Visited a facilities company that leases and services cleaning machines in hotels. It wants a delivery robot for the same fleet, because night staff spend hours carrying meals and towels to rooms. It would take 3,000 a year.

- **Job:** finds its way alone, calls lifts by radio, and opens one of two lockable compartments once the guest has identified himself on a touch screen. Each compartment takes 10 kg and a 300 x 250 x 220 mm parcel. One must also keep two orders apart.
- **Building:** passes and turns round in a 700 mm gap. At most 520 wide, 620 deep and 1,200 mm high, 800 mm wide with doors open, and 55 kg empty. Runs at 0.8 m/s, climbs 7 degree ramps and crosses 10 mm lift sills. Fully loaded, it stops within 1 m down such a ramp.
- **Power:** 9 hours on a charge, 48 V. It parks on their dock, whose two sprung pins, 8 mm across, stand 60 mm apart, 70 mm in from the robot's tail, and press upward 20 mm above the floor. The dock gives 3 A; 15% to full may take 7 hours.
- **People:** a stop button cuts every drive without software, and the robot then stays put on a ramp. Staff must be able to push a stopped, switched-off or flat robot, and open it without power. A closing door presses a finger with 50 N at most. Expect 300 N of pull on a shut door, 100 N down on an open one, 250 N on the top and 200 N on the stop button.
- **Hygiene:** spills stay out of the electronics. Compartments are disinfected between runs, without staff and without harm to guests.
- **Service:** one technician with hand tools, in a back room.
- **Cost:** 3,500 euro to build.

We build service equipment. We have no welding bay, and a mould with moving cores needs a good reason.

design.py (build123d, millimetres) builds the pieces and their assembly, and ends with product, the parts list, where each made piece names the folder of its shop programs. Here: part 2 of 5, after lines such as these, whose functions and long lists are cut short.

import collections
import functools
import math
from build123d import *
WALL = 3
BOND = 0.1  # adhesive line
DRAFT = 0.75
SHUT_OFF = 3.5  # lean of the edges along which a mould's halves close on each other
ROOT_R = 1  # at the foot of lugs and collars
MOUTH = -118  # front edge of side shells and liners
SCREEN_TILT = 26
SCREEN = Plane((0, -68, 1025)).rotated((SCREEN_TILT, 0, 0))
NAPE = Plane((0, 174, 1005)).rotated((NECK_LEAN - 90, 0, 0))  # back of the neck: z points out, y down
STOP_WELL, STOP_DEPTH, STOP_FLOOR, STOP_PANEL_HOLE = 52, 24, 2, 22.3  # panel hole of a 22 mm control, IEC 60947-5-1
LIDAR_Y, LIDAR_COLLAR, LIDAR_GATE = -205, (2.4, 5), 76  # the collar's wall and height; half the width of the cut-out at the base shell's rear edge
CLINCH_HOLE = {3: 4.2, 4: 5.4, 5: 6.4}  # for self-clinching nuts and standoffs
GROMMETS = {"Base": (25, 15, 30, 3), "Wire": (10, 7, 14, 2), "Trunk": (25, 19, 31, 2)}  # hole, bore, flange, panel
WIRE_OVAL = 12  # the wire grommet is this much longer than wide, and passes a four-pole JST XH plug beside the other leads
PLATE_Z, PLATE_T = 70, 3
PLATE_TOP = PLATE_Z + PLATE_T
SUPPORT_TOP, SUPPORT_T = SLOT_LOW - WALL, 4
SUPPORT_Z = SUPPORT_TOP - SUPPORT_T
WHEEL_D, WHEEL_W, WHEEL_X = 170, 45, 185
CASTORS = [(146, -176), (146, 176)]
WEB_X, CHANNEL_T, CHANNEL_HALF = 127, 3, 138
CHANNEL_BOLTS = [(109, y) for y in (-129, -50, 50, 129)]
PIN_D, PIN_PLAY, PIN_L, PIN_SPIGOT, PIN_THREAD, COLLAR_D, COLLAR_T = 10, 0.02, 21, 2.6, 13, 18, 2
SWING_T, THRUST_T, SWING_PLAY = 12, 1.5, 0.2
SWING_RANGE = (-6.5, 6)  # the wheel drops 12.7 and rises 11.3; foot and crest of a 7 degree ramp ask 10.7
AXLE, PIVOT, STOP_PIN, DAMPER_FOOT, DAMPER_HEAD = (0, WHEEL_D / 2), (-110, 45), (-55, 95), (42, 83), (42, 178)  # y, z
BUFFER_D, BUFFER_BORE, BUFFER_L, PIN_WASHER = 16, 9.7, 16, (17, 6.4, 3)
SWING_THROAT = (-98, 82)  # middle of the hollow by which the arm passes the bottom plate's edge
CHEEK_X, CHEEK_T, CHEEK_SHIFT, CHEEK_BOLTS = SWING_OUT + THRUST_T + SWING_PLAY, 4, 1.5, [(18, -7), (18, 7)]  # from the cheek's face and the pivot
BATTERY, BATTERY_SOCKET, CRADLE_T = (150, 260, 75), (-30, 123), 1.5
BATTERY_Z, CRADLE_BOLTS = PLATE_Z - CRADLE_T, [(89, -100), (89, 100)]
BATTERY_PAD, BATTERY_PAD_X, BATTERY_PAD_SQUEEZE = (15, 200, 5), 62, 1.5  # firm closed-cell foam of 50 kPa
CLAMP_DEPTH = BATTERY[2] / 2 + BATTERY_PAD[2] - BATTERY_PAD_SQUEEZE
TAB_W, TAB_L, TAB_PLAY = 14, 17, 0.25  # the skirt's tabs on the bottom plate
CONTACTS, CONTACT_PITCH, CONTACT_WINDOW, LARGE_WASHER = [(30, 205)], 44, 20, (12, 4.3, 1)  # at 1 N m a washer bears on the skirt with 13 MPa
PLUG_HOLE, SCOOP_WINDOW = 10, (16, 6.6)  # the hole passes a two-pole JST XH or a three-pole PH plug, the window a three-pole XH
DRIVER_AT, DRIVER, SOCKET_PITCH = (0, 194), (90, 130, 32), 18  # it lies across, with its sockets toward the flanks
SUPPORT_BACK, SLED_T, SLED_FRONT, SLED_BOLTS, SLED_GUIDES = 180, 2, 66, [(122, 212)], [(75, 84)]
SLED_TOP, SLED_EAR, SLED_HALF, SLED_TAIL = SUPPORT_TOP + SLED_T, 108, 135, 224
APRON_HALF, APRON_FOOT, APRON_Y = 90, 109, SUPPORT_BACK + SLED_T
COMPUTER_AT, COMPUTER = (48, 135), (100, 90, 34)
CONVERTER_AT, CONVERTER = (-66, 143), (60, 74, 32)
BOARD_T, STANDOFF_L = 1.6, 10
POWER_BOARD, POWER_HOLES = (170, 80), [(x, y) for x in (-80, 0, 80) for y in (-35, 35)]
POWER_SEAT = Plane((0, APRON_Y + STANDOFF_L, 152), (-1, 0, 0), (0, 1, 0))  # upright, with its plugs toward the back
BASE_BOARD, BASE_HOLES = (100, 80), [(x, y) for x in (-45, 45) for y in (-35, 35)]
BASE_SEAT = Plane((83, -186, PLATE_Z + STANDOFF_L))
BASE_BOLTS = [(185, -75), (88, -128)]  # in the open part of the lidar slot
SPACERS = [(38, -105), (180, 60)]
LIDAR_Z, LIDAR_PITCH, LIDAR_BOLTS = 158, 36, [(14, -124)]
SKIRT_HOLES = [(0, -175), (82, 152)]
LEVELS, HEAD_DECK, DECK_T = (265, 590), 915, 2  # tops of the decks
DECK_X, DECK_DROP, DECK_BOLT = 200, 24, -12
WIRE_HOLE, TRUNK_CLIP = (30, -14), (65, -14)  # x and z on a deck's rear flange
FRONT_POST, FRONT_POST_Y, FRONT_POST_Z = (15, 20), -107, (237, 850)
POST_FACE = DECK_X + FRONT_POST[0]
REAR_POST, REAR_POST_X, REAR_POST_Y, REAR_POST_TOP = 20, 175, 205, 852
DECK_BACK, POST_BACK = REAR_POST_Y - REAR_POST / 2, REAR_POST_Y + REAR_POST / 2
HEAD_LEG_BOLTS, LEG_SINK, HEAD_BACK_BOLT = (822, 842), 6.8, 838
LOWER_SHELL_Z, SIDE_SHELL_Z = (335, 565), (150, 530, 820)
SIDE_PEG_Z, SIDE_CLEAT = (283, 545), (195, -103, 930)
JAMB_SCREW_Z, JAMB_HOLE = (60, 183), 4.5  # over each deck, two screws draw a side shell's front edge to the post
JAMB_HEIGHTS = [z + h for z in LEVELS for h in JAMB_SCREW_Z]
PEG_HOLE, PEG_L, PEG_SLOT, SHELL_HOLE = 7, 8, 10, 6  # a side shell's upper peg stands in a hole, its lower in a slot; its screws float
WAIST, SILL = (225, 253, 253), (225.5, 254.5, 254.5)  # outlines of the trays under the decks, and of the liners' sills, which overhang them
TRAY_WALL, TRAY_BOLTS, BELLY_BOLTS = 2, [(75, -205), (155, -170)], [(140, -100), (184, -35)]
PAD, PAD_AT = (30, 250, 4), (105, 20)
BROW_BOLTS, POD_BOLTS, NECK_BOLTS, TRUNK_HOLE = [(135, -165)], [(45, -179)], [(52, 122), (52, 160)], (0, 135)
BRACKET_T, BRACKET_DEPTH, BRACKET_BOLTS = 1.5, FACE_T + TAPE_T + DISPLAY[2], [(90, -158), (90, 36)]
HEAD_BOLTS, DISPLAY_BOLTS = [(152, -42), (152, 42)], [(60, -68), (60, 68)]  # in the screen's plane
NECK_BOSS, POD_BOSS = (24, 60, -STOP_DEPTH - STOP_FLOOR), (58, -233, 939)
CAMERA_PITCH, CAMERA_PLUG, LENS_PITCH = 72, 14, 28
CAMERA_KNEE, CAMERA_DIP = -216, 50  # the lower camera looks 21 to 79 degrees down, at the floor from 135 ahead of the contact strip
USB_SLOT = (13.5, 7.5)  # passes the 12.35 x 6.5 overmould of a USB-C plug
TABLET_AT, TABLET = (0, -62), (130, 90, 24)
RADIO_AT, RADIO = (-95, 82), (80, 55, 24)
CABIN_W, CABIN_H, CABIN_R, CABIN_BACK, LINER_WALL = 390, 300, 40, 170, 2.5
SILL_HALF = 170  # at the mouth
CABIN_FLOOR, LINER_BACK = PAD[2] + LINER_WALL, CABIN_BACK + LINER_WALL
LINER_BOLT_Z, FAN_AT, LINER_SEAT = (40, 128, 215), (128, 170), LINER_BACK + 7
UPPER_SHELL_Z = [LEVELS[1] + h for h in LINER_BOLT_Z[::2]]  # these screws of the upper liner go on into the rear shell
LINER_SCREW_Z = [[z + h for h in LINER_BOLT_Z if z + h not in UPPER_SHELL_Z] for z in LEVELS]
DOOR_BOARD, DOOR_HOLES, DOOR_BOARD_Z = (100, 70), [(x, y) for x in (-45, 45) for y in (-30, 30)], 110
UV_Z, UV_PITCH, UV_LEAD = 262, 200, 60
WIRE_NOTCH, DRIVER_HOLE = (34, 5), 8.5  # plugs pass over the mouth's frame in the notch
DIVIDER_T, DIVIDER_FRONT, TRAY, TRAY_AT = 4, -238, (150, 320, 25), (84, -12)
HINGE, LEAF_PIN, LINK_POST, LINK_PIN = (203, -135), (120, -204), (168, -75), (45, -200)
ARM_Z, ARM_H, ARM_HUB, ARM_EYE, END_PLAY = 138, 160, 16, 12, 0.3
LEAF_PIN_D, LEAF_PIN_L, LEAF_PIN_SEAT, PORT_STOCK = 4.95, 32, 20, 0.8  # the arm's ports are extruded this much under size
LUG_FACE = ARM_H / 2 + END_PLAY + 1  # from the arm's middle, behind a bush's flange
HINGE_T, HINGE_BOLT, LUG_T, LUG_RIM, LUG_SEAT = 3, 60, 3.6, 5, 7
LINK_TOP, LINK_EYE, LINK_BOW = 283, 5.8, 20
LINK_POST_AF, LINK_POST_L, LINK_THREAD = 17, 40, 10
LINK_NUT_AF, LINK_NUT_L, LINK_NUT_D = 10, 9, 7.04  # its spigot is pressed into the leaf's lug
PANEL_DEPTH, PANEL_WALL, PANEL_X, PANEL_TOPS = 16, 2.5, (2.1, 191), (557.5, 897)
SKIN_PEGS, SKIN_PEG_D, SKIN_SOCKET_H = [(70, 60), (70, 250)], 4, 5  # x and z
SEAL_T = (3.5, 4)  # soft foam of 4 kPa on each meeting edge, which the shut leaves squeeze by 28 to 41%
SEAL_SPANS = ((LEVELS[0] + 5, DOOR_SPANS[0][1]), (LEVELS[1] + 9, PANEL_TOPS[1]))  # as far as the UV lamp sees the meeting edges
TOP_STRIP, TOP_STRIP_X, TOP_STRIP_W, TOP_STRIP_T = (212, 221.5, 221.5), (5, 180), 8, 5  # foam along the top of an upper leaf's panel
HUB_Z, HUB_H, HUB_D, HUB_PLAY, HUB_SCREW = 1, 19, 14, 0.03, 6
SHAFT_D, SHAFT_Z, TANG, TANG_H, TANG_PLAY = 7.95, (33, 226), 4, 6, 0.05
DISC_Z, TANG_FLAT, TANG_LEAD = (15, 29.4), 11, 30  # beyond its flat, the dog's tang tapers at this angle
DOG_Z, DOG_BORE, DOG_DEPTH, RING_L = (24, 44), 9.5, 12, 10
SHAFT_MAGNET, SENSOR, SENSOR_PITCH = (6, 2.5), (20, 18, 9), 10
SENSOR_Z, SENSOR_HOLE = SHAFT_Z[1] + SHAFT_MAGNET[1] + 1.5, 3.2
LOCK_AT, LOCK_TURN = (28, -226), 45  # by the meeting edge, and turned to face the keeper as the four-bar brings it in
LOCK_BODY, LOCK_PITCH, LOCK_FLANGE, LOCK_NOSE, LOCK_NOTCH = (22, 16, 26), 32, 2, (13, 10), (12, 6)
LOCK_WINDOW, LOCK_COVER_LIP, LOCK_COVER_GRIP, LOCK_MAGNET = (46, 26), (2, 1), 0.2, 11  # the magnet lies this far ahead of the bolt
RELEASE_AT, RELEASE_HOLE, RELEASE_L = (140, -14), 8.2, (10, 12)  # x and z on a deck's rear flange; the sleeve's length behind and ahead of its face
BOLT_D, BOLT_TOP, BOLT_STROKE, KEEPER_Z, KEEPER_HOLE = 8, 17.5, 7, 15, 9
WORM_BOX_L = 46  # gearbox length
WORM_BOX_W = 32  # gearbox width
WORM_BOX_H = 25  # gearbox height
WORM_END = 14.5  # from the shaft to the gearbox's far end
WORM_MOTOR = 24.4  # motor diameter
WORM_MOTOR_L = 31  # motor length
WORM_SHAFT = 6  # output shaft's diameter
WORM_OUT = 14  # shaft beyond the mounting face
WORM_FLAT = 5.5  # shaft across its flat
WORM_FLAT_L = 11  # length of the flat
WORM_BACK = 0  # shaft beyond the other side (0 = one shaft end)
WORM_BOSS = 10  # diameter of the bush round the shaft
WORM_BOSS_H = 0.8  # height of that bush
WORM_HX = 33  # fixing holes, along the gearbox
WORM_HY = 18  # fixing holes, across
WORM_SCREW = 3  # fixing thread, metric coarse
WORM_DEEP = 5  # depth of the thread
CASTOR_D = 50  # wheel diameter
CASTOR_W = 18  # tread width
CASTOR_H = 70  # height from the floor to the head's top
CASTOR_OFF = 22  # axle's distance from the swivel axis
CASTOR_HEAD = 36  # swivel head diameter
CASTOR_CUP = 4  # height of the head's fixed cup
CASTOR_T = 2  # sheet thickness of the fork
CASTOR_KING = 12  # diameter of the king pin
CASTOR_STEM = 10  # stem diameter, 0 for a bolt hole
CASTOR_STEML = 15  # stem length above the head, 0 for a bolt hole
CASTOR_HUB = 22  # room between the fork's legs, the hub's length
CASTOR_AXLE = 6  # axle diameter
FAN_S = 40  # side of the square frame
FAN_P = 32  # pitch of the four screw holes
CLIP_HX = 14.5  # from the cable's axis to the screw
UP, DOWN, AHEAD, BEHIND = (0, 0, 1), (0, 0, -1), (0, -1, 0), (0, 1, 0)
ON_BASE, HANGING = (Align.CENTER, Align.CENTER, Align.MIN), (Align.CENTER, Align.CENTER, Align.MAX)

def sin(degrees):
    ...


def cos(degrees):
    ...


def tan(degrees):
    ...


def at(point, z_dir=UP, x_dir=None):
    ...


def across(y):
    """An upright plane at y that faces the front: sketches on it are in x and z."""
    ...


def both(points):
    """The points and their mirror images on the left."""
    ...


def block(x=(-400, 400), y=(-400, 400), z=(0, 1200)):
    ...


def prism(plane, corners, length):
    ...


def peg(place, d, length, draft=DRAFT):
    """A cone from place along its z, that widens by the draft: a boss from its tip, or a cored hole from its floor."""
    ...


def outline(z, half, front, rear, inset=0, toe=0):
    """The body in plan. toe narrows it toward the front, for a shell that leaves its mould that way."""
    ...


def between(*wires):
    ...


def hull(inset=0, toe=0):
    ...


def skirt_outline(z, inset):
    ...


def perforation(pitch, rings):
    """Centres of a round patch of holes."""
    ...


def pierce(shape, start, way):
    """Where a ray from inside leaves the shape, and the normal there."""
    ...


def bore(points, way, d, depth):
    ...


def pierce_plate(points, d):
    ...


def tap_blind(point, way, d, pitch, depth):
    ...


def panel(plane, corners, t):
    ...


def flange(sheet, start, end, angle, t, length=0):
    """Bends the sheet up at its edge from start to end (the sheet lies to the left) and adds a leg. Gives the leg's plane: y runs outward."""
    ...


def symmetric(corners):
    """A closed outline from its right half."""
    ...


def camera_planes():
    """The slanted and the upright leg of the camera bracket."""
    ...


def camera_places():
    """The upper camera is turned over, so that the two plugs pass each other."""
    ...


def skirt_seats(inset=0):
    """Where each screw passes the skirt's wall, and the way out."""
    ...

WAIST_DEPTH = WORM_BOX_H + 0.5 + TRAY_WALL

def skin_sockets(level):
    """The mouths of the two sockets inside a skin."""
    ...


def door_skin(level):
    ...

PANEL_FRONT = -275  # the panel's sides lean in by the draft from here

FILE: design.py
def panel_pan(level, inset):
    """The panel's outside, or the room in it."""
    low, high = LEVELS[level] + 10, PANEL_TOPS[level]
    with BuildPart() as pan:
        with BuildSketch(Plane((sum(PANEL_X) / 2, PANEL_FRONT, (low + high) / 2), (1, 0, 0), BEHIND)):
            Rectangle(PANEL_X[1] - PANEL_X[0] - 2 * inset, high - low - 2 * inset)
        extrude(amount=130, taper=DRAFT)
        add(hull(PANEL_DEPTH - inset), mode=Mode.SUBTRACT)
        fillet([e for e in pan.edges() if e.center().Y > PANEL_FRONT + 1], 1.5 * PANEL_WALL - inset)
    return pan.part


def lock_place(side=1):
    """A lock on its deck: the keeper comes in along its y."""
    return Pos(side * LOCK_AT[0], LOCK_AT[1]) * Rot(0, 0, side * LOCK_TURN)


KEEPER_MAGNET = tuple((lock_place() * Pos(0, -LOCK_MAGNET)).position)[:2]


def door_lugs(level):
    """Place, middle height and hole of each lug, and the side on which it has gussets."""
    arm, reach = LEVELS[level] + ARM_Z, LUG_FACE + LUG_T / 2
    return [(LEAF_PIN, arm - reach, LUG_SEAT, -1), (LEAF_PIN, arm + reach, LUG_SEAT, 1), (LINK_PIN, LEVELS[level] + LINK_TOP + LUG_T / 2, LUG_SEAT, 0),
            (LOCK_AT, LEVELS[level] + KEEPER_Z, KEEPER_HOLE, 0)]


def lug_holes(level):
    return [(spot, z, d) for spot, z, d, _ in door_lugs(level)] + [(KEEPER_MAGNET, LEVELS[level] + KEEPER_Z, 6.1)]


def gusset(x, y, z, side):
    """A rib that grows from nothing at y toward the panel."""
    def section(run):
        half, top = 0.8 + run * tan(0.55), z + side * (1 + run * tan(36))
        return Wire.make_polygon([(x - half, y - run, z), (x + half, y - run, z), (x + half, y - run, top), (x - half, y - run, top)])
    return between(section(0), section(70))


def lug(x, y, z, hole):
    flare = 40 if (x, y) == LOCK_AT else 15  # the keeper is pulled on the slant
    with BuildPart() as ear:
        with BuildSketch(Plane.XY.offset(z - 5)):
            with BuildLine():
                nose = CenterArc((x, y), hole / 2 + LUG_RIM, flare, 165 - flare)
                Polyline(nose @ 1, nose @ 1 + nose % 1 * 80, nose @ 0 - nose % 0 * 80, nose @ 0)
            make_face()
        extrude(amount=10)
        thick = [(y + run, LUG_T / 2 - (run + 3) * tan(0.55)) for run in (10, -80)]
        add(prism(Plane.YZ, [(u, z + h) for u, h in thick] + [(u, z - h) for u, h in reversed(thick)], 200), mode=Mode.INTERSECT)
    return ear.part


@functools.cache
def door_panel_moulding(level):
    with BuildPart() as inner:
        add(panel_pan(level, 0))
        add(hull(WALL + BOND), mode=Mode.INTERSECT)
        add(panel_pan(level, PANEL_WALL), mode=Mode.SUBTRACT)
        for (x, y), z, hole, side in door_lugs(level):
            add(lug(x, y, z, hole) & hull(PANEL_DEPTH - PANEL_WALL / 2))
            fillet(inner.edges(Select.NEW).sort_by(SortBy.LENGTH)[-2:], ROOT_R)
            if side:  # gussets bear a hand that leans on the open leaf
                add([gusset(x + u, y + 3, z, side) & hull(PANEL_DEPTH - PANEL_WALL / 2) for u in (-6, 6)])
                fillet([e for e in inner.edges(Select.NEW) if e.length > LUG_RIM], PANEL_WALL / 4)
        add([peg(at(seat.offset(SKIN_SOCKET_H - 1.5).origin, BEHIND), SKIN_PEG_D, PANEL_DEPTH, 1) - hull(PANEL_DEPTH - PANEL_WALL / 2) for seat in skin_sockets(level)])
    return inner.part


@functools.cache
def door_panel(level):
    with BuildPart() as inner:
        add(door_panel_moulding(level))
        for spot, z, d in lug_holes(level):
            bore([(*spot, z - 3)], UP, d, 6)
    return inner.part


def make_lower_right_door():
    return door_skin(0)


def make_lower_left_door():
    return mirror(door_skin(0), Plane.YZ)


def make_upper_right_door():
    return door_skin(1)


def make_upper_left_door():
    return mirror(door_skin(1), Plane.YZ)


def make_lower_right_door_panel():
    return door_panel(0)


def make_lower_left_door_panel():
    return mirror(door_panel(0), Plane.YZ)


def make_upper_right_door_panel():
    return door_panel(1)


def make_upper_left_door_panel():
    return mirror(door_panel(1), Plane.YZ)


def door_seal(level):
    """A flat strip for a panel's meeting edge: x runs back from PANEL_FRONT, y up."""
    low, high = SEAL_SPANS[level]
    front = [(round(pierce(hull(), (1, 0, z), AHEAD)[0].Y - PANEL_FRONT, 1), z) for z in (low + (high - low) * k / 4 for k in range(5))]
    with BuildPart() as seal:
        with BuildSketch():
            with BuildLine():
                outer, inner = Spline(*[(u + WALL + 0.6, z) for u, z in front]), Spline(*[(u + 13, z) for u, z in front])
                Line(outer @ 0, inner @ 0)
                Line(outer @ 1, inner @ 1)
            make_face()
            if not level:  # a tongue runs on in front of the waist strip
                with Locations((-WAIST[1] - PANEL_FRONT, LEVELS[1] - DECK_T - WAIST_DEPTH - 0.5)):
                    Rectangle(20, 20, align=Align.MIN, mode=Mode.SUBTRACT)
        extrude(amount=SEAL_T[level] / 2, both=True)
    return seal.part


def make_lower_door_seal():
    return door_seal(0)


def make_upper_door_seal():
    return door_seal(1)


def make_door_top_strip():
    with BuildPart() as strip:
        with BuildSketch():
            add(Face(outline(0, *TOP_STRIP)))
            add(Face(outline(0, *TOP_STRIP, TOP_STRIP_W)), mode=Mode.SUBTRACT)
        extrude(amount=TOP_STRIP_T / 2, both=True)
        add(block(TOP_STRIP_X, (PANEL_FRONT, 0), (-TOP_STRIP_T, TOP_STRIP_T)), mode=Mode.INTERSECT)
    return strip.part


# ---- Cabins; z = 0 is the top of the deck
def cabin(grow):
    """The cabin's room. Its floor is level, so the mould opens on a slant and the ceiling falls by twice the draft."""
    with BuildPart() as room:
        for y in (-SILL[1] - 5, CABIN_BACK + grow):
            less = (y - MOUTH) * tan(DRAFT)
            with BuildSketch(across(y)):
                with Locations((0, CABIN_FLOOR + CABIN_H / 2 - less)):
                    RectangleRounded(CABIN_W + 2 * (grow - less), CABIN_H + 2 * (grow - less), CABIN_R + grow - less)
        loft(ruled=True)
        fillet(room.faces().sort_by(Axis.Y)[-1].edges(), 12 + grow)
    return room.part


LINER_PULL, LINER_SPRUE = (0, cos(DRAFT), -sin(DRAFT)), (0, DECK_BACK + 2, 152)


def fan_seats():
    half = FAN_P / 2
    return both([(FAN_AT[0] + k * half, LINER_SEAT, FAN_AT[1] + k * half) for k in (-1, 1)])


def board_seats():
    return [(x, LINER_SEAT, DOOR_BOARD_Z + z) for x, z in DOOR_HOLES]


@functools.cache
def liner_shell():
    """What cavity and core form."""
    half, foot, top, slope = CABIN_W / 2 + LINER_WALL, CABIN_FLOOR + 1.5, CABIN_FLOOR + CABIN_H + 11, 2 * DRAFT
    with BuildPart() as reach:  # the sill goes on with the floor's dished section, so that a spill can only leave over its front edge
        add(between(outline(0, *SILL), outline(20, *SILL)))
        add(prism(Plane.XY, symmetric([(SILL_HALF - run * tan(SHUT_OFF), MOUTH + 1 - run) for run in (180, 0)]), 20), mode=Mode.INTERSECT)  # leaves the motors' screws free
        add(block(y=(MOUTH, 400)))
    with BuildPart() as liner:
        add(cabin(LINER_WALL))
        add(reach.part, mode=Mode.INTERSECT)
        with BuildSketch(across(MOUTH)):  # frame round the mouth
            with Locations((0, (top + foot) / 2)):
                RectangleRounded(2 * half + 0.4, top - foot, 5)
        extrude(amount=-LINER_WALL)
        add(cabin(0), mode=Mode.SUBTRACT)
        for x, end in both([(LINK_POST[0], LINK_POST[1] + 11)]):  # slots for the link posts
            narrow = LINK_POST_AF / 2 + 1
            flare = narrow + 70 * tan(SHUT_OFF)
            add(prism(Plane.XY.offset(top - 25), [(x - flare, end - 70), (x + flare, end - 70), (x + narrow, end), (x - narrow, end)], 30), mode=Mode.SUBTRACT)
        add(prism(across(MOUTH + 5), symmetric([(WIRE_NOTCH[0], top - WIRE_NOTCH[1]), (WIRE_NOTCH[0] + 3, top + 1)]), 10), mode=Mode.SUBTRACT)
        for side in (1, -1):  # guides of the divider, on the back and along the floor
            x = side * (DIVIDER_T / 2 + 1.4)
            with BuildSketch(Plane((x, CABIN_BACK + 1, 120), (1, 0, 0), AHEAD)):
                Rectangle(2.4, 190)
            extrude(amount=13, taper=slope)
            add(prism(across(CABIN_BACK - 2), [(x + u, CABIN_FLOOR + v) for u, v in symmetric([(1.3, -0.5), (0.6, 2.5)])], CABIN_BACK - 2 - DIVIDER_FRONT) & cabin(1))
        fixings = both([(REAR_POST_X, DECK_BACK, z) for z in LINER_BOLT_Z])
        add([peg(at(p, AHEAD), 9, DECK_BACK - CABIN_BACK - 1, slope) for p in fixings])
        add([peg(at((x, CABIN_BACK, z), BEHIND), 4.5, 30, slope) for x, _, z in fixings], mode=Mode.SUBTRACT)
        add(peg(at(LINER_SPRUE, -Vector(LINER_PULL)), 3.9, LINER_SPRUE[1] - CABIN_BACK - 1, 0.55))
        fans = both([(FAN_AT[0], LINER_SEAT, FAN_AT[1])])
        seats = fan_seats() + board_seats() + both([(UV_PITCH / 2, LINER_SEAT, UV_Z)])
        add([peg(at(p, AHEAD), FAN_S + 0.6, 8, slope) for p in fans] + [peg(at(p, AHEAD), 6.5, 8, slope) for p in seats])
        add([peg(at((x, LINER_BACK, z), BEHIND), FAN_S - 3.6, 8, slope) for x, _, z in fans], mode=Mode.SUBTRACT)
        add([peg(at((x, CABIN_BACK - 1, z), BEHIND), 2.1, 12, slope - 0.2) for x, _, z in seats], mode=Mode.SUBTRACT)
        vents = [(x + u, z + v, 3.2) for x, _, z in fans for u, v in perforation(6.5, 2)] + [(UV_LEAD, UV_Z, PLUG_HOLE)]
        add([peg(at((x, CABIN_BACK - 1, z), BEHIND), d, 4, slope) for x, z, d in vents], mode=Mode.SUBTRACT)
    return liner.part


def lock_window(side, depth):
    """The opening in the sill through which a lock is put in, and the slide that forms it from below."""
    with BuildPart() as window:
        with BuildSketch(Plane(Pos(0, 0, CABIN_FLOOR) * lock_place(side))):
            SlotOverall(*LOCK_WINDOW)
        extrude(amount=depth, dir=DOWN, taper=-2 * DRAFT)
    return window.part


def liner_holes():
    """Where a driver passes the liner on its way to a screw of the side shells or the head, and that way."""
    flanks = [((side * (CABIN_W / 2 - 1), FRONT_POST_Y, z), (side, 0, 0)) for side in (1, -1) for z in JAMB_SCREW_Z]
    return flanks + [((x, y, CABIN_FLOOR + CABIN_H - 5), UP) for x, y in both(BRACKET_BOLTS[1:])]


def make_liner():
    with BuildPart() as liner:
        add(liner_shell())
        add([lock_window(side, CABIN_FLOOR) for side in (1, -1)], mode=Mode.SUBTRACT)
        for start, way in liner_holes():
            bore([start], way, DRIVER_HOLE, 2 * LINER_WALL)
    return liner.part


def make_lock_cover():
    """A soft plug that grips a lock's nose and seals the sill round it. It is prised out to reach the lock's screws."""
    (long, wide), (lip, thick), grip = LOCK_WINDOW, LOCK_COVER_LIP, 2 * LOCK_COVER_GRIP
    with BuildPart() as cover:
        with BuildSketch():
            SlotOverall(long + 2 * lip, wide + 2 * lip)
        extrude(amount=thick, taper=30)
        with BuildSketch():
            SlotOverall(long + grip, wide + grip)
        extrude(amount=-LINER_WALL)
        chamfer(cover.faces().sort_by(Axis.Z)[0].edges(), 0.5)
        Hole((LOCK_NOSE[0] - grip) / 2)
    return cover.part


def make_divider():
    """It slides out between the liner's guides; the shut doors keep it in."""
    front, back, top = DIVIDER_FRONT, CABIN_BACK - 1, LINK_TOP + 8
    with BuildPart() as divider:
        with BuildSketch():
            Polygon((front, CABIN_FLOOR), (back - 11, CABIN_FLOOR), (back, CABIN_FLOOR + 11), (back, UV_Z - 14),
                    (back - 14, UV_Z - 14), (back - 14, top), (front, top), align=None)
            with Locations((-195, 150)):
                SlotOverall(70, 22, rotation=90, mode=Mode.SUBTRACT)  # hand hold
        extrude(amount=DIVIDER_T / 2, both=True)
    return divider.part


def make_tray():
    def dish(inset, height):
        with BuildPart() as body:
            with BuildSketch(Plane.XY.offset(inset)):
                RectangleRounded(TRAY[0] - 4 - 2 * inset, TRAY[1] - 4 - 2 * inset, 18 - inset)
            extrude(amount=height, taper=-4)
            fillet(body.faces().sort_by(Axis.Z)[0].edges(), 5 - inset)
        return body.part
    with BuildPart() as tray:
        add(dish(0, TRAY[2]))
        add(dish(2, TRAY[2]), mode=Mode.SUBTRACT)
    return tray.part


# ---- Door mechanism
def from_hinge(point):
    return Vector(point) - Vector(HINGE)


def arm_section():
    """The extruded section: a hub for the shaft, a blade and an eye for the leaf pin."""
    eye = from_hinge(LEAF_PIN)
    with BuildSketch() as section:
        Circle(ARM_HUB / 2)
        with Locations(eye):
            Circle(ARM_EYE / 2)
        with Locations(eye / 2):
            Rectangle(eye.length, 4, rotation=math.degrees(math.atan2(eye.Y, eye.X)))
        roots = [v for v in section.vertices() if abs(abs(Vector(v).cross(eye.normalized()).Z) - 2) < 0.01]
        fillet(roots, 4)
        for spot, d in (((0, 0), SHAFT_D), (eye, LEAF_PIN_D)):
            with Locations(spot):
                Circle((round(d) - PORT_STOCK) / 2, mode=Mode.SUBTRACT)
    return section.sketch


LEAF_SCREW_Z = (ARM_H - LEAF_PIN_SEAT) / 2


def make_door_arm():
    eye = from_hinge(LEAF_PIN)
    with BuildPart() as arm:
        extrude(arm_section(), amount=ARM_H / 2, both=True)
        bore([(0, 0, -ARM_H / 2)], UP, round(SHAFT_D), ARM_H)  # H7
        bore([(0, -10, 0)], BEHIND, 3, 20)  # cross pin
        for k in (1, -1):
            end = eye + (0, 0, k * ARM_H / 2)
            bore([end], (0, 0, -k), round(LEAF_PIN_D), LEAF_PIN_SEAT + 1)  # H7
            bore([eye + (0, 0, k * LEAF_SCREW_Z)], BEHIND, 3, 10)  # M3 set screw
    return arm.part


def make_door_shaft():
    low, high = SHAFT_Z
    with BuildPart() as shaft:
        with Locations((0, 0, low)):
            Cylinder(SHAFT_D / 2, high - low, align=ON_BASE)
        chamfer(shaft.edges().filter_by(GeomType.CIRCLE), 0.5)
        bore([(0, -5, ARM_Z)], BEHIND, 3, 10)
    return shaft.part


def dog_tang():
    half, tip = (TANG - TANG_PLAY) / 2, HUB_D / 2 + 0.5
    narrow = half - (tip - TANG_FLAT / 2) * tan(TANG_LEAD)
    return symmetric([(narrow, -tip), (half, -TANG_FLAT / 2), (half, TANG_FLAT / 2), (narrow, tip)])


def make_coupling_disc():
    """The floating middle of an Oldham coupling: tang and slot lie crosswise, so motor and door shaft may be 1 out of line."""
    low, high = DISC_Z
    with BuildPart() as disc:
        with Locations((0, 0, low)):
            Cylinder(HUB_D / 2, high - low, align=ON_BASE)
        chamfer(disc.edges().filter_by(GeomType.CIRCLE), 0.5)
        with BuildSketch(Plane.XY.offset(low)):
            Circle(HUB_D)
            Rectangle(HUB_D + 2, TANG - TANG_PLAY, mode=Mode.SUBTRACT)
        extrude(amount=HUB_Z + HUB_H - low, mode=Mode.SUBTRACT)
        with Locations((0, 0, high)):
            Box(TANG, 20, TANG_H, align=HANGING, mode=Mode.SUBTRACT)
    return disc.part


def make_drive_dog():
    """Its tang stands in the coupling disc's slot. It grips the shaft through a tolerance ring, which slips before a forced open door strips the gears."""
    low, high = DOG_Z
    with BuildPart() as dog:
        with Locations((0, 0, low)):
            Cylinder(HUB_D / 2, high - low, align=ON_BASE)
        chamfer(dog.edges().filter_by(GeomType.CIRCLE), 0.5)
        with BuildSketch(Plane.XY.offset(low)):
            Circle(HUB_D)
            Polygon(*dog_tang(), align=None, mode=Mode.SUBTRACT)
        extrude(amount=TANG_H, mode=Mode.SUBTRACT)
        bore([(0, 0, high)], DOWN, DOG_BORE - 0.2, DOG_DEPTH)
        bore([(0, 0, high)], DOWN, DOG_BORE, DOG_DEPTH - 0.6)
    return dog.part


def make_link_post():
    with BuildPart() as post:
        with BuildSketch():
            RegularPolygon(LINK_POST_AF / 2, 6, major_radius=False)
        extrude(amount=LINK_POST_L)
        tap_blind((0, 0, 0), UP, 4, 0.7, LINK_THREAD)
        tap_blind((0, 0, LINK_POST_L), DOWN, 5, 0.8, SPACER_THREAD)
    return post.part


def make_link_nut():
    """It reaches through the leaf's lug, so that the link screw's shoulder is tightened on steel."""
    with BuildPart() as body:
        Cylinder(LINK_NUT_D / 2, LUG_T, align=ON_BASE)
        chamfer(body.faces().sort_by(Axis.Z)[0].edges(), 0.3)
        with BuildSketch(Plane.XY.offset(LUG_T)):
            RegularPolygon(LINK_NUT_AF / 2, 6, major_radius=False)
        extrude(amount=LINK_NUT_L - LUG_T)
        pierce_plate([(0, 0)], 4)
    return body.part


def hub_bore():
    """The D of the motor's shaft, whose flat carries the torque."""
    with BuildSketch() as section:
        Circle((WORM_SHAFT + HUB_PLAY) / 2)
        with Locations((WORM_FLAT + HUB_PLAY / 2, 0)):
            Rectangle(WORM_SHAFT, WORM_SHAFT, mode=Mode.SUBTRACT)
    return section.sketch


def make_drive_hub():
    with BuildPart() as hub:
        Cylinder(HUB_D / 2, HUB_H, align=ON_BASE)
        chamfer(hub.edges().filter_by(GeomType.CIRCLE), 0.5)
        extrude(hub_bore(), amount=HUB_H, mode=Mode.SUBTRACT)
        with Locations((0, 0, HUB_H)):
            Box(20, TANG, TANG_H, align=HANGING, mode=Mode.SUBTRACT)
        bore([(0, 0, HUB_SCREW)], (1, 0, 0), 3, 10)  # M3 set screw, which keeps the hub's height
    return hub.part


def make_leaf_pin():
    with BuildPart() as pin:
        Cylinder(LEAF_PIN_D / 2, LEAF_PIN_L)
        chamfer(pin.edges().filter_by(GeomType.CIRCLE), 0.5)
    return pin.part


def sensor_seats(end=1):
    """On the outside of a hinge bracket, from its middle. Both ends have them, for the left bracket is turned over."""
    return [(POST_FACE + HINGE_T, HINGE[1] + k * SENSOR_PITCH / 2, end * (SENSOR_Z + SENSOR[2] / 2 - ARM_Z)) for k in (1, -1)]


def make_hinge_bracket():
    t, y, top = HINGE_T, HINGE[1], LUG_FACE + 22
    web, root = Plane.YZ.offset(POST_FACE), LUG_FACE + 2 * t
    back, front = FRONT_POST_Y + 10, FRONT_POST_Y - 10
    upper = [(back, top), (y - 10, top), (y - 10, root), (y + 10, root), (y + 10, root + 3), (front, root + 3)]
    reach = POST_FACE - t - HINGE[0]
    with BuildPart() as bracket:
        panel(web, upper + [(u, -v) for u, v in reversed(upper)], t)
        for k in (1, -1):
            leg = flange(web, (y - 10 * k, k * root), (y + 10 * k, k * root), -90, t, reach)
            with BuildSketch(leg):
                with Locations((0, reach)):
                    Circle(10)
                    Rectangle(20, 10, align=(Align.CENTER, Align.MAX), mode=Mode.SUBTRACT)
            extrude(amount=t)
        bore([(*HINGE, -top)], UP, 10, 2 * top)  # H7 for the bushes
        bore([(POST_FACE, FRONT_POST_Y, k * HINGE_BOLT) for k in (1, -1)], (1, 0, 0), 4.5, t)
        bore([(POST_FACE, FRONT_POST_Y, k * (z - ARM_Z)) for z in JAMB_SCREW_Z for k in (1, -1)], (1, 0, 0), JAMB_HOLE, t)
        bore(sensor_seats(1) + sensor_seats(-1), (-1, 0, 0), SENSOR_HOLE, t)
    return bracket.part


def make_guide_link():
    end = Vector(LINK_PIN) - Vector(LINK_POST)
    with BuildPart() as link:
        with BuildSketch():  # bowed to pass the jamb
            with BuildLine(mode=Mode.PRIVATE):
                spine = SagittaArc((0, 0), end, -LINK_BOW)
            SlotArc(spine, 10)
        extrude(amount=2, taper=2)
        add([peg(at(p + Vector(0, 0, LINK_EYE / 2), DOWN), 12, LINK_EYE / 2, 2) for p in (Vector(), end)])
        mirror(about=Plane.XY)
        pierce_plate([(0, 0), (end.X, end.Y)], 5.2)
    return link.part


# ---- Running gear
def swing_outline():
    """Straight lines round the arm's three eyes and through its throat."""
    eyes = [(Vector(PIVOT), 14), (Vector(DAMPER_FOOT), 11), (STOP_HOLE_AT, 25), (Vector(SWING_THROAT), -18)]
    lines = []
    for (p, r), (q, s) in zip(eyes, eyes[1:] + eyes[:1]):
        out = (q - p).normalized().rotate(Axis.Z, -math.degrees(math.acos((r - s) / (q - p).length)))
        lines.append(Edge.make_line(p + out * r, q + out * s))
    return Face(Wire(lines + [Edge.make_tangent_arc(a @ 1, a % 1, b @ 0) for a, b in zip(lines, lines[1:] + lines[:1])]))


STOP_HOLE = round(BUFFER_D + 2 * math.dist(PIVOT, STOP_PIN) * sin((SWING_RANGE[1] - SWING_RANGE[0]) / 2), 1)
STOP_HOLE_AT = Vector(PIVOT) + (Vector(STOP_PIN) - Vector(PIVOT)).rotate(Axis.Z, -sum(SWING_RANGE) / 2)


def make_swing_arm():
    with BuildSketch() as flats:  # takes the motor's torque
        with Locations(AXLE):
            Circle(6.15)
            Rectangle(14, 10.3, mode=Mode.INTERSECT)
    with BuildPart() as arm:
        with BuildSketch():
            add(swing_outline())
            add(flats.sketch, mode=Mode.SUBTRACT)
            for spot, d in ((PIVOT, 12), (STOP_HOLE_AT, STOP_HOLE), (DAMPER_FOOT, 6)):
                with Locations(spot):
                    Circle(d / 2, mode=Mode.SUBTRACT)
        extrude(amount=SWING_T / 2, both=True)
    return arm.part


def cheek_seats(way):
    """The screws of the right arm's outer (1) or inner (-1) cheek."""
    return [((CHEEK_X if way > 0 else WEB_X) + way * x, PIVOT[0] + y) for x, y in CHEEK_BOLTS]


def channel_cheek_holes():
    return [(x, k * y, PLATE_TOP) for x, y in cheek_seats(-1) for k in (1, -1)]


def make_drive_channel():
    """The same front and back, so that one piece serves both sides."""
    t, half = CHANNEL_T, CHANNEL_HALF
    web, low, high = Plane.YZ.offset(WEB_X - t), PLATE_TOP + 2 * t, SUPPORT_Z - 2 * t
    with BuildPart() as channel:
        with BuildSketch(web):
            with Locations((0, (low + high) / 2)):
                Rectangle(2 * half, high - low)
            with Locations((0, low)):
                SlotOverall(70, 44, rotation=90, mode=Mode.SUBTRACT)  # axle nut and motor lead
            with Locations((-85, 140), (85, 140)):
                RectangleRounded(70, 45, 12, mode=Mode.SUBTRACT)
            for spot, d in ((STOP_PIN, PIN_D), (DAMPER_HEAD, 6.1)):  # H7 for the pin
                with Locations(*both([spot])):
                    Circle(d / 2, mode=Mode.SUBTRACT)
        extrude(amount=t)
        for start, end in (((half, high), (-half, high)), ((-half, low), (-22, low)), ((22, low), (half, low))):
            flange(web, start, end, -90, t, 20)
        pierce_plate(CHANNEL_BOLTS, CLINCH_HOLE[4])
        bore(channel_cheek_holes(), UP, CLINCH_HOLE[4], t)
    return channel.part

def make_suspension_pin():
    """Pivot and stop of a swing arm. Its spigot stands in the inner cheek or the channel's web, and a screw draws its collar tight. z = 0 is their face."""
    with BuildPart() as pin:
        with Locations((0, 0, -PIN_SPIGOT)):
            Cylinder((PIN_D - PIN_PLAY) / 2, PIN_SPIGOT + COLLAR_T + PIN_L, align=ON_BASE)
        chamfer(pin.edges().filter_by(GeomType.CIRCLE), 0.3)
        Cylinder(COLLAR_D / 2, COLLAR_T, align=ON_BASE)
        tap_blind((0, 0, -PIN_SPIGOT), UP, 6, 1, PIN_THREAD)
    return pin.part


def make_pivot_cheek():
    """Two hang under the bottom plate and carry a pivot pin. The outer one's screws stand in slots, so it is pushed up to a feeler. x = 0 is its face, y = 0 the pivot."""
    t, half, root = CHEEK_T, 13, PLATE_Z - 2 * CHEEK_T
    with BuildPart() as cheek:
        with BuildSketch(Plane.YZ):
            with Locations((0, PIVOT[1])):
                Rectangle(2 * half, root - PIVOT[1], align=(Align.CENTER, Align.MIN))
                Circle(half)
                Circle((PIN_D + 0.1) / 2, mode=Mode.SUBTRACT)
        extrude(amount=t)
        flange(Plane.YZ, (half, root), (-half, root), 90, t, 18)
        pierce_plate(CHEEK_BOLTS, 4.2)
    return cheek.part


def skirt_tabs():
    """For each screw of the skirt: the plate's edge where its tab is bent down, with y outward, and the angle that lays the tab on the wall."""
    tabs = []
    for p, way in skirt_seats(WALL):
        out, lean = Vector(way.X, way.Y).normalized(), 90 - way.get_angle(Vector(DOWN))
        back = (2 * PLATE_T + TAB_PLAY - (PLATE_Z - PLATE_T - p.Z) * sin(lean)) / cos(lean)
        tabs.append((Plane(Vector(p.X, p.Y) - out * back, out.cross(Vector(UP)), UP), 90 + lean))
    return tabs


def driver_seats():
    return [(DRIVER_AT[0], DRIVER_AT[1] + x) for x, _ in ears(DRIVER)]


def base_seats():
    return [(BASE_SEAT.origin.X + x, BASE_SEAT.origin.Y + y) for x, y in BASE_HOLES]


def bottom_plate_blank():
    t = PLATE_T
    with BuildPart() as plate:
        with BuildSketch():
            add(Face(skirt_outline(PLATE_Z, 5)).moved(Pos(0, 0, -PLATE_Z)))
            RectangleRounded(BATTERY[0] + 8, BATTERY[1] + 1, 2, mode=Mode.SUBTRACT)
            with Locations(*both([(WEB_X + 61, 0)])):
                RectangleRounded(120, WHEEL_D + 22, 6, mode=Mode.SUBTRACT)
            with Locations(*both([(WEB_X, 0)])):
                RectangleRounded(62, 36, 6, mode=Mode.SUBTRACT)  # axle nut and motor lead at full droop
            with Locations(*SKIRT_HOLES):
                Circle(GROMMETS["Base"][0] / 2, mode=Mode.SUBTRACT)  # leads from the skirt
            with Locations(*both(cheek_seats(1))):
                SlotCenterToCenter(2 * CHEEK_SHIFT, 4.5, mode=Mode.SUBTRACT)
            with Locations(*[edge.location for edge, _ in skirt_tabs()]):
                Rectangle(TAB_W + t, 20, align=(Align.CENTER, Align.MIN), mode=Mode.SUBTRACT)
                with Locations(*both([((TAB_W + t) / 2, 10 - t)])):
                    SlotOverall(20, t, rotation=90, mode=Mode.SUBTRACT)  # bend reliefs
        extrude(amount=t)
        pierce_plate(both(CASTORS), 10.5)
        pierce_plate(both([(REAR_POST_X, REAR_POST_Y)]), 6.6)
        pierce_plate(both(CHANNEL_BOLTS + cheek_seats(-1)), 4.5)
        pierce_plate(both(CRADLE_BOLTS) + driver_seats(), CLINCH_HOLE[4])
        pierce_plate(base_seats(), CLINCH_HOLE[3])
        for edge, angle in skirt_tabs():
            flange(edge, (TAB_W / 2, 0), (-TAB_W / 2, 0), -angle, t, TAB_L)
    return plate.part


def make_bottom_plate():
    with BuildPart() as plate:
        add(bottom_plate_blank())
        for p, way in skirt_seats(WALL):
            bore([p - (0, 0, PLATE_Z)], -way, 4, PLATE_T + 1)
    return plate.part


def cradle_half(depth):
    """Cradle and clamp enclose the battery and are screwed under the bottom plate, so that it comes out downward. z = 0 is the battery's middle."""
    t, half = CRADLE_T, 115
    floor, side = Plane.XY.offset(-depth - t), BATTERY[0] / 2 + 0.5 - t
    rise = depth - 3 * t
    with BuildPart() as cradle:
        with BuildSketch(floor):
            Rectangle(2 * side, 2 * half)
            with GridLocations(0, 100, 1, 2):
                SlotOverall(80, 56, mode=Mode.SUBTRACT)
        extrude(amount=t)
        for k in (1, -1):
            wall = flange(floor, (k * side, -k * half), (k * side, k * half), 90, t, rise)
            flange(wall, (half, rise), (-half, rise), -90, t, 19)
        pierce_plate(both(CRADLE_BOLTS), 4.5)
    return cradle.part


def make_battery_cradle():
    return cradle_half(BATTERY[2] / 2)


def make_battery_clamp():
    """The upper half: its lips seat on the cradle's, and it presses on the battery only through its pads."""
    return cradle_half(CLAMP_DEPTH)


def make_battery_pad():
    with BuildPart() as pad:
        with BuildSketch():
            RectangleRounded(*BATTERY_PAD[:2], 2)
        extrude(amount=BATTERY_PAD[2])
    return pad.part


def ears(size, centre=(0, 0)):
    """The two fixing holes of a bought electronics box."""
    return [(centre[0] + k * (size[0] / 2 + 7), centre[1]) for k in (1, -1)]


def power_seats(depth):
    return [POWER_SEAT.from_local_coords((x, y, -depth)) for x, y in POWER_HOLES]


def sled_ears():
    """The back edge of the support plate and of the sled on it: two ears reach out from under the deck."""
    return [(SLED_HALF, SLED_TAIL), (SLED_EAR, SLED_TAIL), (SLED_EAR, SUPPORT_BACK)]


def make_support_plate():
    with BuildPart() as plate:
        with BuildSketch() as blank:
            Polygon(*symmetric([(130, -140), (200, -95), (200, 95), (SLED_HALF, 145), *sled_ears()]), align=None)
            fillet(blank.vertices(), 8)
        extrude(amount=SUPPORT_T)
        with Locations(*[(x, y, SUPPORT_T) for x, y in both(CHANNEL_BOLTS)]):
            CounterSinkHole(2.25, 4.6, counter_sink_angle=90)
        pierce_plate(both(SPACERS), 5.5)
        pierce_plate(both(LIDAR_BOLTS), 4.5)
        pierce_plate(both(SLED_GUIDES), 4)
        pierce_plate(both(BASE_BOLTS + SLED_BOLTS), CLINCH_HOLE[4])
    return plate.part


def sled_studs():
    return ears(COMPUTER, COMPUTER_AT) + ears(CONVERTER, CONVERTER_AT)


def make_electronics_sled():
    """Carries computer and converter on flush studs, and the power board on its apron. Two forks guide it in and stop it."""
    t, (x, y) = SLED_T, SLED_GUIDES[0]
    with BuildPart() as sled:
        with BuildSketch() as blank:
            Polygon(*symmetric([(SLED_HALF, SLED_FRONT), *sled_ears()]), align=None)
            fillet(blank.vertices(), 8)
            with Locations(*both([(x, SLED_FRONT)])):
                SlotOverall(2 * (y - SLED_FRONT) + 4.2, 4.4, rotation=90, mode=Mode.SUBTRACT)
                Polygon((-9, 0), (9, 0), (0, 13), align=None, mode=Mode.SUBTRACT)
        extrude(amount=t)
        pierce_plate(sled_studs(), 4)
        pierce_plate(both(SLED_BOLTS), 4.5)
        flange(Plane.XY, (APRON_HALF, SUPPORT_BACK), (-APRON_HALF, SUPPORT_BACK), -90, t, SUPPORT_TOP - t - APRON_FOOT)
        bore([p - (0, 0, SUPPORT_TOP) for p in power_seats(STANDOFF_L)], BEHIND, CLINCH_HOLE[3], t)
    return sled.part


def make_lidar_bracket():
    t, half, knee = DECK_T, 26, -160
    top, drop = Plane.XY.offset(SUPPORT_Z - t), SUPPORT_Z - LIDAR_Z - 3 * t
    with BuildPart() as bracket:
        panel(top, symmetric([(half, knee), (half, -115)]), t)
        leg = flange(top, (-half, knee), (half, knee), -90, t, drop)
        flange(leg, (half, drop), (-half, drop), 90, t, 64)
        pierce_plate(both(LIDAR_BOLTS), CLINCH_HOLE[4])
        pierce_plate(lidar_seats(), 3.4)
    return bracket.part


def lidar_seats():
    return both([(LIDAR_PITCH / 2, LIDAR_Y + k * LIDAR_PITCH / 2) for k in (-1, 1)])


CONTACT = (25, 60, 5)


def make_charging_contact():
    """The outer screws hold it to the skirt. The middle one clamps the lead's ring straight on the brass."""
    with BuildPart() as contact:
        Box(*CONTACT, align=HANGING)
        pierce_plate([(0, k * CONTACT_PITCH / 2) for k in (-1, 0, 1)], 4)
    return contact.part


# ---- Frame
SPACER_AF, SPACER_L, SPACER_THREAD, POST_THREAD = 13, LEVELS[0] - DECK_T - SUPPORT_TOP, 12, 16


def make_deck_spacer():
    with BuildPart() as spacer:
        with BuildSketch():
            RegularPolygon(SPACER_AF / 2, 6, major_radius=False)
        extrude(amount=SPACER_L)
        tap_blind((0, 0, 0), UP, 5, 0.8, SPACER_THREAD)
        tap_blind((0, 0, SPACER_L), DOWN, 5, 0.8, SPACER_THREAD)
    return spacer.part


def make_front_post():
    (w, d), (low, high) = FRONT_POST, FRONT_POST_Z
    with BuildPart() as post:
        with Locations((0, 0, low)):
            Box(w, d, high - low, align=ON_BASE)
        for size, heights in ((5.5, [z + DECK_BOLT for z in LEVELS]), (PEG_HOLE, SIDE_PEG_Z[1:]), (3, HEAD_LEG_BOLTS), (JAMB_HOLE, JAMB_HEIGHTS),
                              (4, [z + ARM_Z + k * HINGE_BOLT for z in LEVELS for k in (-1, 1)])):
            bore([(-w / 2, 0, z) for z in heights], (1, 0, 0), size, w)
        with BuildSketch(Plane.YZ.offset(w / 2)):
            with Locations((0, SIDE_PEG_Z[0])):
                SlotOverall(PEG_SLOT, PEG_HOLE, rotation=90)
        extrude(amount=-PEG_L - 1, mode=Mode.SUBTRACT)
    return post.part


def make_rear_post():
    w = REAR_POST
    with BuildPart() as post:
        with Locations((0, 0, PLATE_TOP)):
            Box(w, w, REAR_POST_TOP - PLATE_TOP, align=ON_BASE)
        for size, heights in ((5.5, [z + DECK_BOLT for z in LEVELS] + [HEAD_BACK_BOLT]), (5, LOWER_SHELL_Z), (4.5, UPPER_SHELL_Z), (4, sum(LINER_SCREW_Z, []))):
            bore([(0, -w / 2, z) for z in heights], BEHIND, size, w)
        bore([(-w / 2, 0, z) for z in SIDE_SHELL_Z], (1, 0, 0), SHELL_HOLE, w)
        tap_blind((0, 0, PLATE_TOP), UP, 6, 1, POST_THREAD)
    return post.part


CLIP_BOLT = (TRUNK_CLIP[0] + CLIP_HX, DECK_BACK, TRUNK_CLIP[1])


def make_deck():
    """Carries a cabin and roofs what lies under it; the door motors and locks hang in its wings. z = 0 is its top."""
    t = DECK_T
    sheet, side, back, leg = Plane.XY.offset(-t), DECK_X - 2 * t, DECK_BACK - 2 * t, DECK_DROP - 2 * t
    front, wide = FRONT_POST_Y - 9, REAR_POST_X + 10
    with BuildPart() as deck:
        with BuildSketch(sheet):
            add(Face(outline(0, *WAIST, 4)))
            with Locations((0, MOUTH - 2)):
                Rectangle(600, 600, align=(Align.CENTER, Align.MIN), mode=Mode.SUBTRACT)
            Polygon(*symmetric([(side - 3, MOUTH - 2), (side - 3, front), (side, front), (side, back - 11), (wide, back)]), align=None)
            with Locations(lock_place(1), lock_place(-1)):
                RectangleRounded(LOCK_BODY[0] + 0.4, LOCK_BODY[1] + 0.4, 2, mode=Mode.SUBTRACT)
                with Locations((0, LOCK_BODY[1] / 2)):  # for the lock's lead and release cable
                    RectangleRounded(LOCK_NOTCH[0], 2 * LOCK_NOTCH[1], 2, mode=Mode.SUBTRACT)
        extrude(amount=t)
        flange(sheet, (side, front), (side, back - 11), -90, t, leg)
        flange(sheet, (-side, back - 11), (-side, front), -90, t, leg)
        flange(sheet, (wide, back), (-wide, back), -90, t, leg)
        bore([(-DECK_X, FRONT_POST_Y, DECK_BOLT)], (1, 0, 0), CLINCH_HOLE[5], 2 * DECK_X)
        bore(both([(REAR_POST_X, DECK_BACK, DECK_BOLT)]) + [CLIP_BOLT], AHEAD, CLINCH_HOLE[5], t)
        with BuildSketch(across(DECK_BACK)):
            with Locations(*both([WIRE_HOLE])):
                SlotCenterToCenter(WIRE_OVAL, GROMMETS["Wire"][0])
            with Locations(*both([RELEASE_AT])):
                Circle(RELEASE_HOLE / 2)
        extrude(amount=t, mode=Mode.SUBTRACT)
        pierce_plate(both([HINGE]), WORM_BOSS + 0.2)  # centres the motor
        pierce_plate(both(motor_seats()), 3.4)
        pierce_plate(both(SPACERS + [LINK_POST]), 5.5)
        pierce_plate(both(TRAY_BOLTS + BELLY_BOLTS), CLINCH_HOLE[4])
        pierce_plate(lock_seats(), CLINCH_HOLE[3])
    return deck.part


def lock_seats():
    return [tuple((lock_place(side) * Pos(k * LOCK_PITCH / 2, 0)).position)[:2] for side in (1, -1) for k in (-1, 1)]


def motor_seats():
    return [(HINGE[0] + WORM_END - WORM_BOX_L / 2 + i * WORM_HX / 2, HINGE[1] + j * WORM_HY / 2) for i in (-1, 1) for j in (-1, 1)]


CLEAT_BOLT = (LINK_POST[0], SIDE_CLEAT[1])  # it is reached through the liner's slot for the link post


def head_deck_seats():
    """Where things are screwed down on the head deck."""
    return both(POD_BOLTS) + ears(TABLET, TABLET_AT) + ears(RADIO, RADIO_AT)


def head_deck_blank():
    t = DECK_T
    sheet, side, back = Plane.XY.offset(HEAD_DECK - t), DECK_X - 2 * t, DECK_BACK - 2 * t
    first, last = FRONT_POST_Y - 8, FRONT_POST_Y + 24
    leg, apron = HEAD_DECK - 2 * t - HEAD_LEG_BOLTS[0] + 9, HEAD_DECK - 2 * t - HEAD_BACK_BOLT
    with BuildPart() as deck:
        panel(sheet, symmetric([(135, -187), (side - 6, -140), (side - 6, first), (side, first), (side, last), (180, last), (180, 100), (84, back)]), t)
        flange(sheet, (side, first), (side, last), -90, t, leg)
        flange(sheet, (-side, last), (-side, first), -90, t, leg)
        rear = flange(sheet, (84, back), (-84, back), -90, t)
        panel(rear, symmetric([(84, 0), (84, 16), (REAR_POST_X + 10, apron - 12), (REAR_POST_X + 10, apron + 12)]), t)
        bore(both([(REAR_POST_X, DECK_BACK, HEAD_BACK_BOLT)]), AHEAD, CLINCH_HOLE[5], t)
        pierce_plate([TRUNK_HOLE], GROMMETS["Trunk"][0])
        pierce_plate(both(NECK_BOLTS + BRACKET_BOLTS + [CLEAT_BOLT]), 4.5)
        pierce_plate(both([LINK_POST]), 5.5)
        pierce_plate(head_deck_seats() + both(BROW_BOLTS), CLINCH_HOLE[4])
    return deck.part


def leg_seats(side):
    return [(side * (DECK_X - DECK_T), FRONT_POST_Y, z) for z in HEAD_LEG_BOLTS]


def make_head_deck():
    with BuildPart() as deck:
        add(head_deck_blank())
        for side in (1, -1):  # the heads lie flush, for the liner passes them
            bore(leg_seats(side), (side, 0, 0), 3.4, DECK_T)
            add([peg(at(p, (side, 0, 0)), LEG_SINK, DECK_T, -45) for p in leg_seats(side)], mode=Mode.SUBTRACT)
    return deck.part


def make_head_bracket():
    """It lifts off with head shell and display. Its four legs leave the cables lying on the deck."""
    t, half, reach, foot, gap = DECK_T, 110, 90, 20, 75
    desk = SCREEN.offset(-BRACKET_DEPTH - t)
    with BuildPart() as bracket:
        with BuildSketch(desk):
            Polygon(*symmetric([(half, -reach), (half, 4 - reach), (150, 4 - reach), (162, -60), (162, 60), (150, reach - 4), (half, reach - 4), (half, reach)]), align=None)
            RectangleRounded(220, 120, 20, mode=Mode.SUBTRACT)
            for spots, d in ((HEAD_BOLTS, 4), (DISPLAY_BOLTS, 3.4)):
                with Locations(*both(spots)):
                    Circle(d / 2, mode=Mode.SUBTRACT)
        extrude(amount=t)
        for k in (1, -1):
            leg = flange(desk, (k * half, k * reach), (-k * half, k * reach), -90 - k * SCREEN_TILT, t)
            height = leg.origin.Z - HEAD_DECK - 2 * t
            with BuildSketch(leg):
                Rectangle(2 * half, height, align=(Align.CENTER, Align.MIN))
                with Locations((0, height)):
                    RectangleRounded(2 * gap, 2 * (height - 12), 10, mode=Mode.SUBTRACT)
            extrude(amount=t)
            for start, end in ((half, gap), (-gap, -half)):
                flange(leg, (start, height), (end, height), 90, t, foot)
        bore([(x, y, HEAD_DECK) for x, y in both(BRACKET_BOLTS)], UP, CLINCH_HOLE[4], t)
    return bracket.part


def make_camera_bracket():
    t, half, foot = BRACKET_T, 66, Plane.XY.offset(HEAD_DECK)
    run = camera_planes()[2]
    with BuildPart() as bracket:
        panel(foot, symmetric([(half, CAMERA_KNEE), (half, -171)]), t)
        slant = flange(foot, (-half, CAMERA_KNEE), (half, CAMERA_KNEE), 90 - CAMERA_DIP, t, run)
        flange(slant, (half, run), (-half, run), CAMERA_DIP, t, 18)
        for seat in map(Plane, camera_places()):
            with BuildSketch(seat):
                with GridLocations(CAMERA_PITCH, 0, 2, 1):
                    Circle(1.7)
                with Locations((CAMERA_PLUG, 0)):
                    RectangleRounded(*USB_SLOT, 1)
            extrude(amount=-t, mode=Mode.SUBTRACT)
        bore(both([POD_BOSS]), BEHIND, 3.4, t)
        pierce_plate(both(POD_BOLTS), 4.5)
    return bracket.part


CLEAT_WEB = Plane(NAPE.offset(NECK_BOSS[2]).origin, (1, 0, 0), -NAPE.z_dir)  # behind the stop button's well: y runs up


def make_neck_cleat():
    """The stop button is clamped through its web, so a blow goes down the two cheeks into the head deck, and not through the neck."""
    t, half, low, high = DECK_T, 34, -NECK_BOSS[1] - 8, 22
    (_, first), (_, last) = NECK_BOLTS
    with BuildPart() as cleat:
        panel(CLEAT_WEB, symmetric([(half, low), (half, high)]), t)
        for side in (1, -1):
            cheek = flange(CLEAT_WEB, *[(side * half, low), (side * half, high)][::side], 90, t)
            toe, heel = [tuple(cheek.to_local_coords(Vector(0, y, HEAD_DECK + 2 * t)))[:2] for y in (first - 8, last + 8)]
            top, bottom = side * (low - high) / 2, side * (high - low) / 2
            panel(cheek, [(top, 0), (bottom, 0), (bottom, 2), heel, toe, (top, 10)], t)
            flange(cheek, *[heel, toe][::side], -90, t, 20)
        bore([CLEAT_WEB.origin], CLEAT_WEB.z_dir, STOP_PANEL_HOLE, t)
        bore([NAPE.from_local_coords(p) for p in both([NECK_BOSS])], CLEAT_WEB.z_dir, 4.5, t)
        bore([(x, y, HEAD_DECK) for x, y in both(NECK_BOLTS)], UP, CLINCH_HOLE[4], t)
    return cleat.part


def make_side_cleat():
    """Origin at its bolt on the head deck."""
    t, reach, height = BRACKET_T, SIDE_CLEAT[0] - CLEAT_BOLT[0], SIDE_CLEAT[2] - HEAD_DECK
    with BuildPart() as cleat:
        panel(Plane.XY, [(-8, -9), (reach - 2 * t, -9), (reach - 2 * t, 9), (-8, 9)], t)
        flange(Plane.XY, (reach - 2 * t, -9), (reach - 2 * t, 9), 90, t, height + 5)
        pierce_plate([(0, 0)], CLINCH_HOLE[4])
        bore([(reach - t, 0, height)], (1, 0, 0), SHELL_HOLE, t)
    return cleat.part


def make_liner_pad():
    with BuildPart() as pad:
        with BuildSketch():
            RectangleRounded(*PAD[:2], 4)
        extrude(amount=PAD[2])
    return pad.part


def circuit_board(size, holes):
    with BuildPart() as board:
        with BuildSketch():
            Rectangle(*size)
            with Locations(*holes):
                Circle(1.6, mode=Mode.SUBTRACT)
        extrude(amount=BOARD_T)
    return board.part


def make_power_board():
    return circuit_board(POWER_BOARD, POWER_HOLES)


def make_base_board():
    return circuit_board(BASE_BOARD, BASE_HOLES)


def make_door_board():
    return circuit_board(DOOR_BOARD, DOOR_HOLES)


# ---- Bought units
def make_worm_gearbox():
    mid = WORM_END - WORM_BOX_L / 2
    with BuildPart() as gearbox:
        with Locations((mid, 0, -WORM_BOX_H / 2)):
            Box(WORM_BOX_L, WORM_BOX_W, WORM_BOX_H)
        fillet(gearbox.edges().filter_by(Axis.Z), 3)
        with BuildSketch(Plane.XY.offset(-2)):
            with Locations((mid, 0)):
                RectangleRounded(WORM_BOX_L, WORM_BOX_W, 3)
                RectangleRounded(WORM_BOX_L - 0.8, WORM_BOX_W - 0.8, 2.6, mode=Mode.SUBTRACT)
        extrude(amount=-0.4, mode=Mode.SUBTRACT)  # the joint under the cover plate
        with Locations((0, 0, WORM_BOSS_H / 2)):
            Cylinder(WORM_BOSS / 2, WORM_BOSS_H)
        with Locations((0, 0, -WORM_BOX_H / 2)):
            Cylinder(WORM_SHAFT / 2 + 0.05, 2 * WORM_BOX_H, mode=Mode.SUBTRACT)
        with Locations(*[(mid + x * WORM_HX / 2, y * WORM_HY / 2, -WORM_DEEP / 2) for x in (-1, 1) for y in (-1, 1)]):
            Cylinder(WORM_SCREW / 2, WORM_DEEP, mode=Mode.SUBTRACT)
    return gearbox.part


def make_worm_motor():
    back = WORM_END - WORM_BOX_L - WORM_MOTOR_L
    with BuildPart() as motor:
        with Locations(Location((back + WORM_MOTOR_L / 2, 0, -WORM_BOX_H / 2), (0, 90, 0))):
            Cylinder(WORM_MOTOR / 2, WORM_MOTOR_L)
        fillet(motor.faces().sort_by(Axis.X)[0].edges(), 1.5)
        with Locations(Location((back - 1.2, 0, -WORM_BOX_H / 2), (0, 90, 0))):
            Cylinder(WORM_MOTOR * 0.2, 2.4)  # the rear bearing
    return motor.part


def make_worm_tags():
    back = WORM_END - WORM_BOX_L - WORM_MOTOR_L
    with BuildPart() as tags:
        with Locations((back - 4, WORM_MOTOR * 0.33, -WORM_BOX_H / 2), (back - 4, -WORM_MOTOR * 0.33, -WORM_BOX_H / 2)):
            Box(8, 0.5, 2.8)
            Cylinder(0.6, 3, rotation=(90, 0, 0), mode=Mode.SUBTRACT)
    return tags.part


def make_worm_shaft():
    with BuildPart() as shaft:
        with Locations((0, 0, (WORM_OUT - WORM_BOX_H - WORM_BACK) / 2)):
            Cylinder(WORM_SHAFT / 2, WORM_OUT + WORM_BOX_H + WORM_BACK)
        chamfer(shaft.edges().filter_by(GeomType.CIRCLE), 0.4)
        with Locations((WORM_FLAT, 0, WORM_OUT - WORM_FLAT_L / 2)):
            Box(WORM_SHAFT, WORM_SHAFT, WORM_FLAT_L, mode=Mode.SUBTRACT)
    return shaft.part


def make_castor_head():
    down = (Align.CENTER, Align.CENTER, Align.MAX)
    with BuildPart() as head:
        Cylinder(CASTOR_HEAD / 2, CASTOR_CUP, align=down)
        fillet(head.edges().sort_by(Axis.Z)[-1], CASTOR_CUP * 0.5)
        Cylinder(CASTOR_KING / 2, CASTOR_CUP + CASTOR_T + 2.4, align=down)
        with Locations((0, 0, -CASTOR_CUP - CASTOR_T - 0.4)):
            Cylinder(CASTOR_KING / 2 + 2.5, 2, align=down)  # the king pin's riveted end, under the fork
        Cylinder(CASTOR_STEM / 2, CASTOR_STEML, align=(Align.CENTER, Align.CENTER, Align.MIN))
        chamfer(head.edges().sort_by(Axis.Z)[-1], 1)
    return head.part


def make_castor_fork():
    top = -CASTOR_CUP - 0.2
    axle = CASTOR_D / 2 - CASTOR_H
    with BuildPart() as fork:
        with BuildSketch(Plane.XY.offset(top)):
            Circle(CASTOR_HEAD / 2)
            Rectangle(CASTOR_HEAD * 0.7, CASTOR_HUB + 2 * CASTOR_T)
        extrude(amount=-CASTOR_T)
        for s in (-1, 1):  # the legs trail back to the axle
            with BuildSketch(Plane.XZ.offset(s * (CASTOR_HUB + CASTOR_T) / 2)):
                with Locations((0, top - CASTOR_T / 2)):
                    Rectangle(CASTOR_HEAD * 0.7, CASTOR_T)
                with Locations((CASTOR_OFF, axle)):
                    Circle(CASTOR_AXLE * 1.3)
                make_hull()
            extrude(amount=CASTOR_T / 2, both=True)
        with Locations(Location((CASTOR_OFF, 0, axle), (90, 0, 0))):
            Cylinder(CASTOR_AXLE / 2, CASTOR_HUB + 2 * CASTOR_T)
            Cylinder(CASTOR_AXLE * 0.85, CASTOR_HUB + 2 * CASTOR_T + CASTOR_AXLE * 0.8)  # axle heads
            Cylinder(CASTOR_AXLE * 0.85, CASTOR_HUB, mode=Mode.SUBTRACT)
            Cylinder(CASTOR_AXLE / 2, CASTOR_HUB)
        Cylinder(CASTOR_KING / 2 + 0.1, 2 * (CASTOR_CUP + CASTOR_T + 0.2), mode=Mode.SUBTRACT)
    return fork.part


def make_castor_wheel():
    with BuildPart() as wheel:
        with Locations(Location((CASTOR_OFF, 0, CASTOR_D / 2 - CASTOR_H), (90, 0, 0))):
            Cylinder(CASTOR_D / 2, CASTOR_W)
            fillet(wheel.edges().filter_by(GeomType.CIRCLE), CASTOR_W * 0.2)
            Cylinder(CASTOR_D * 0.37, CASTOR_W, mode=Mode.SUBTRACT)
            Cylinder(CASTOR_D * 0.37, CASTOR_W * 0.5)  # the wheel's web, set in from the tread
            Cylinder(CASTOR_AXLE * 1.15, CASTOR_HUB - 0.4)
            Cylinder(CASTOR_AXLE / 2 + 0.1, CASTOR_HUB, mode=Mode.SUBTRACT)
    return wheel.part
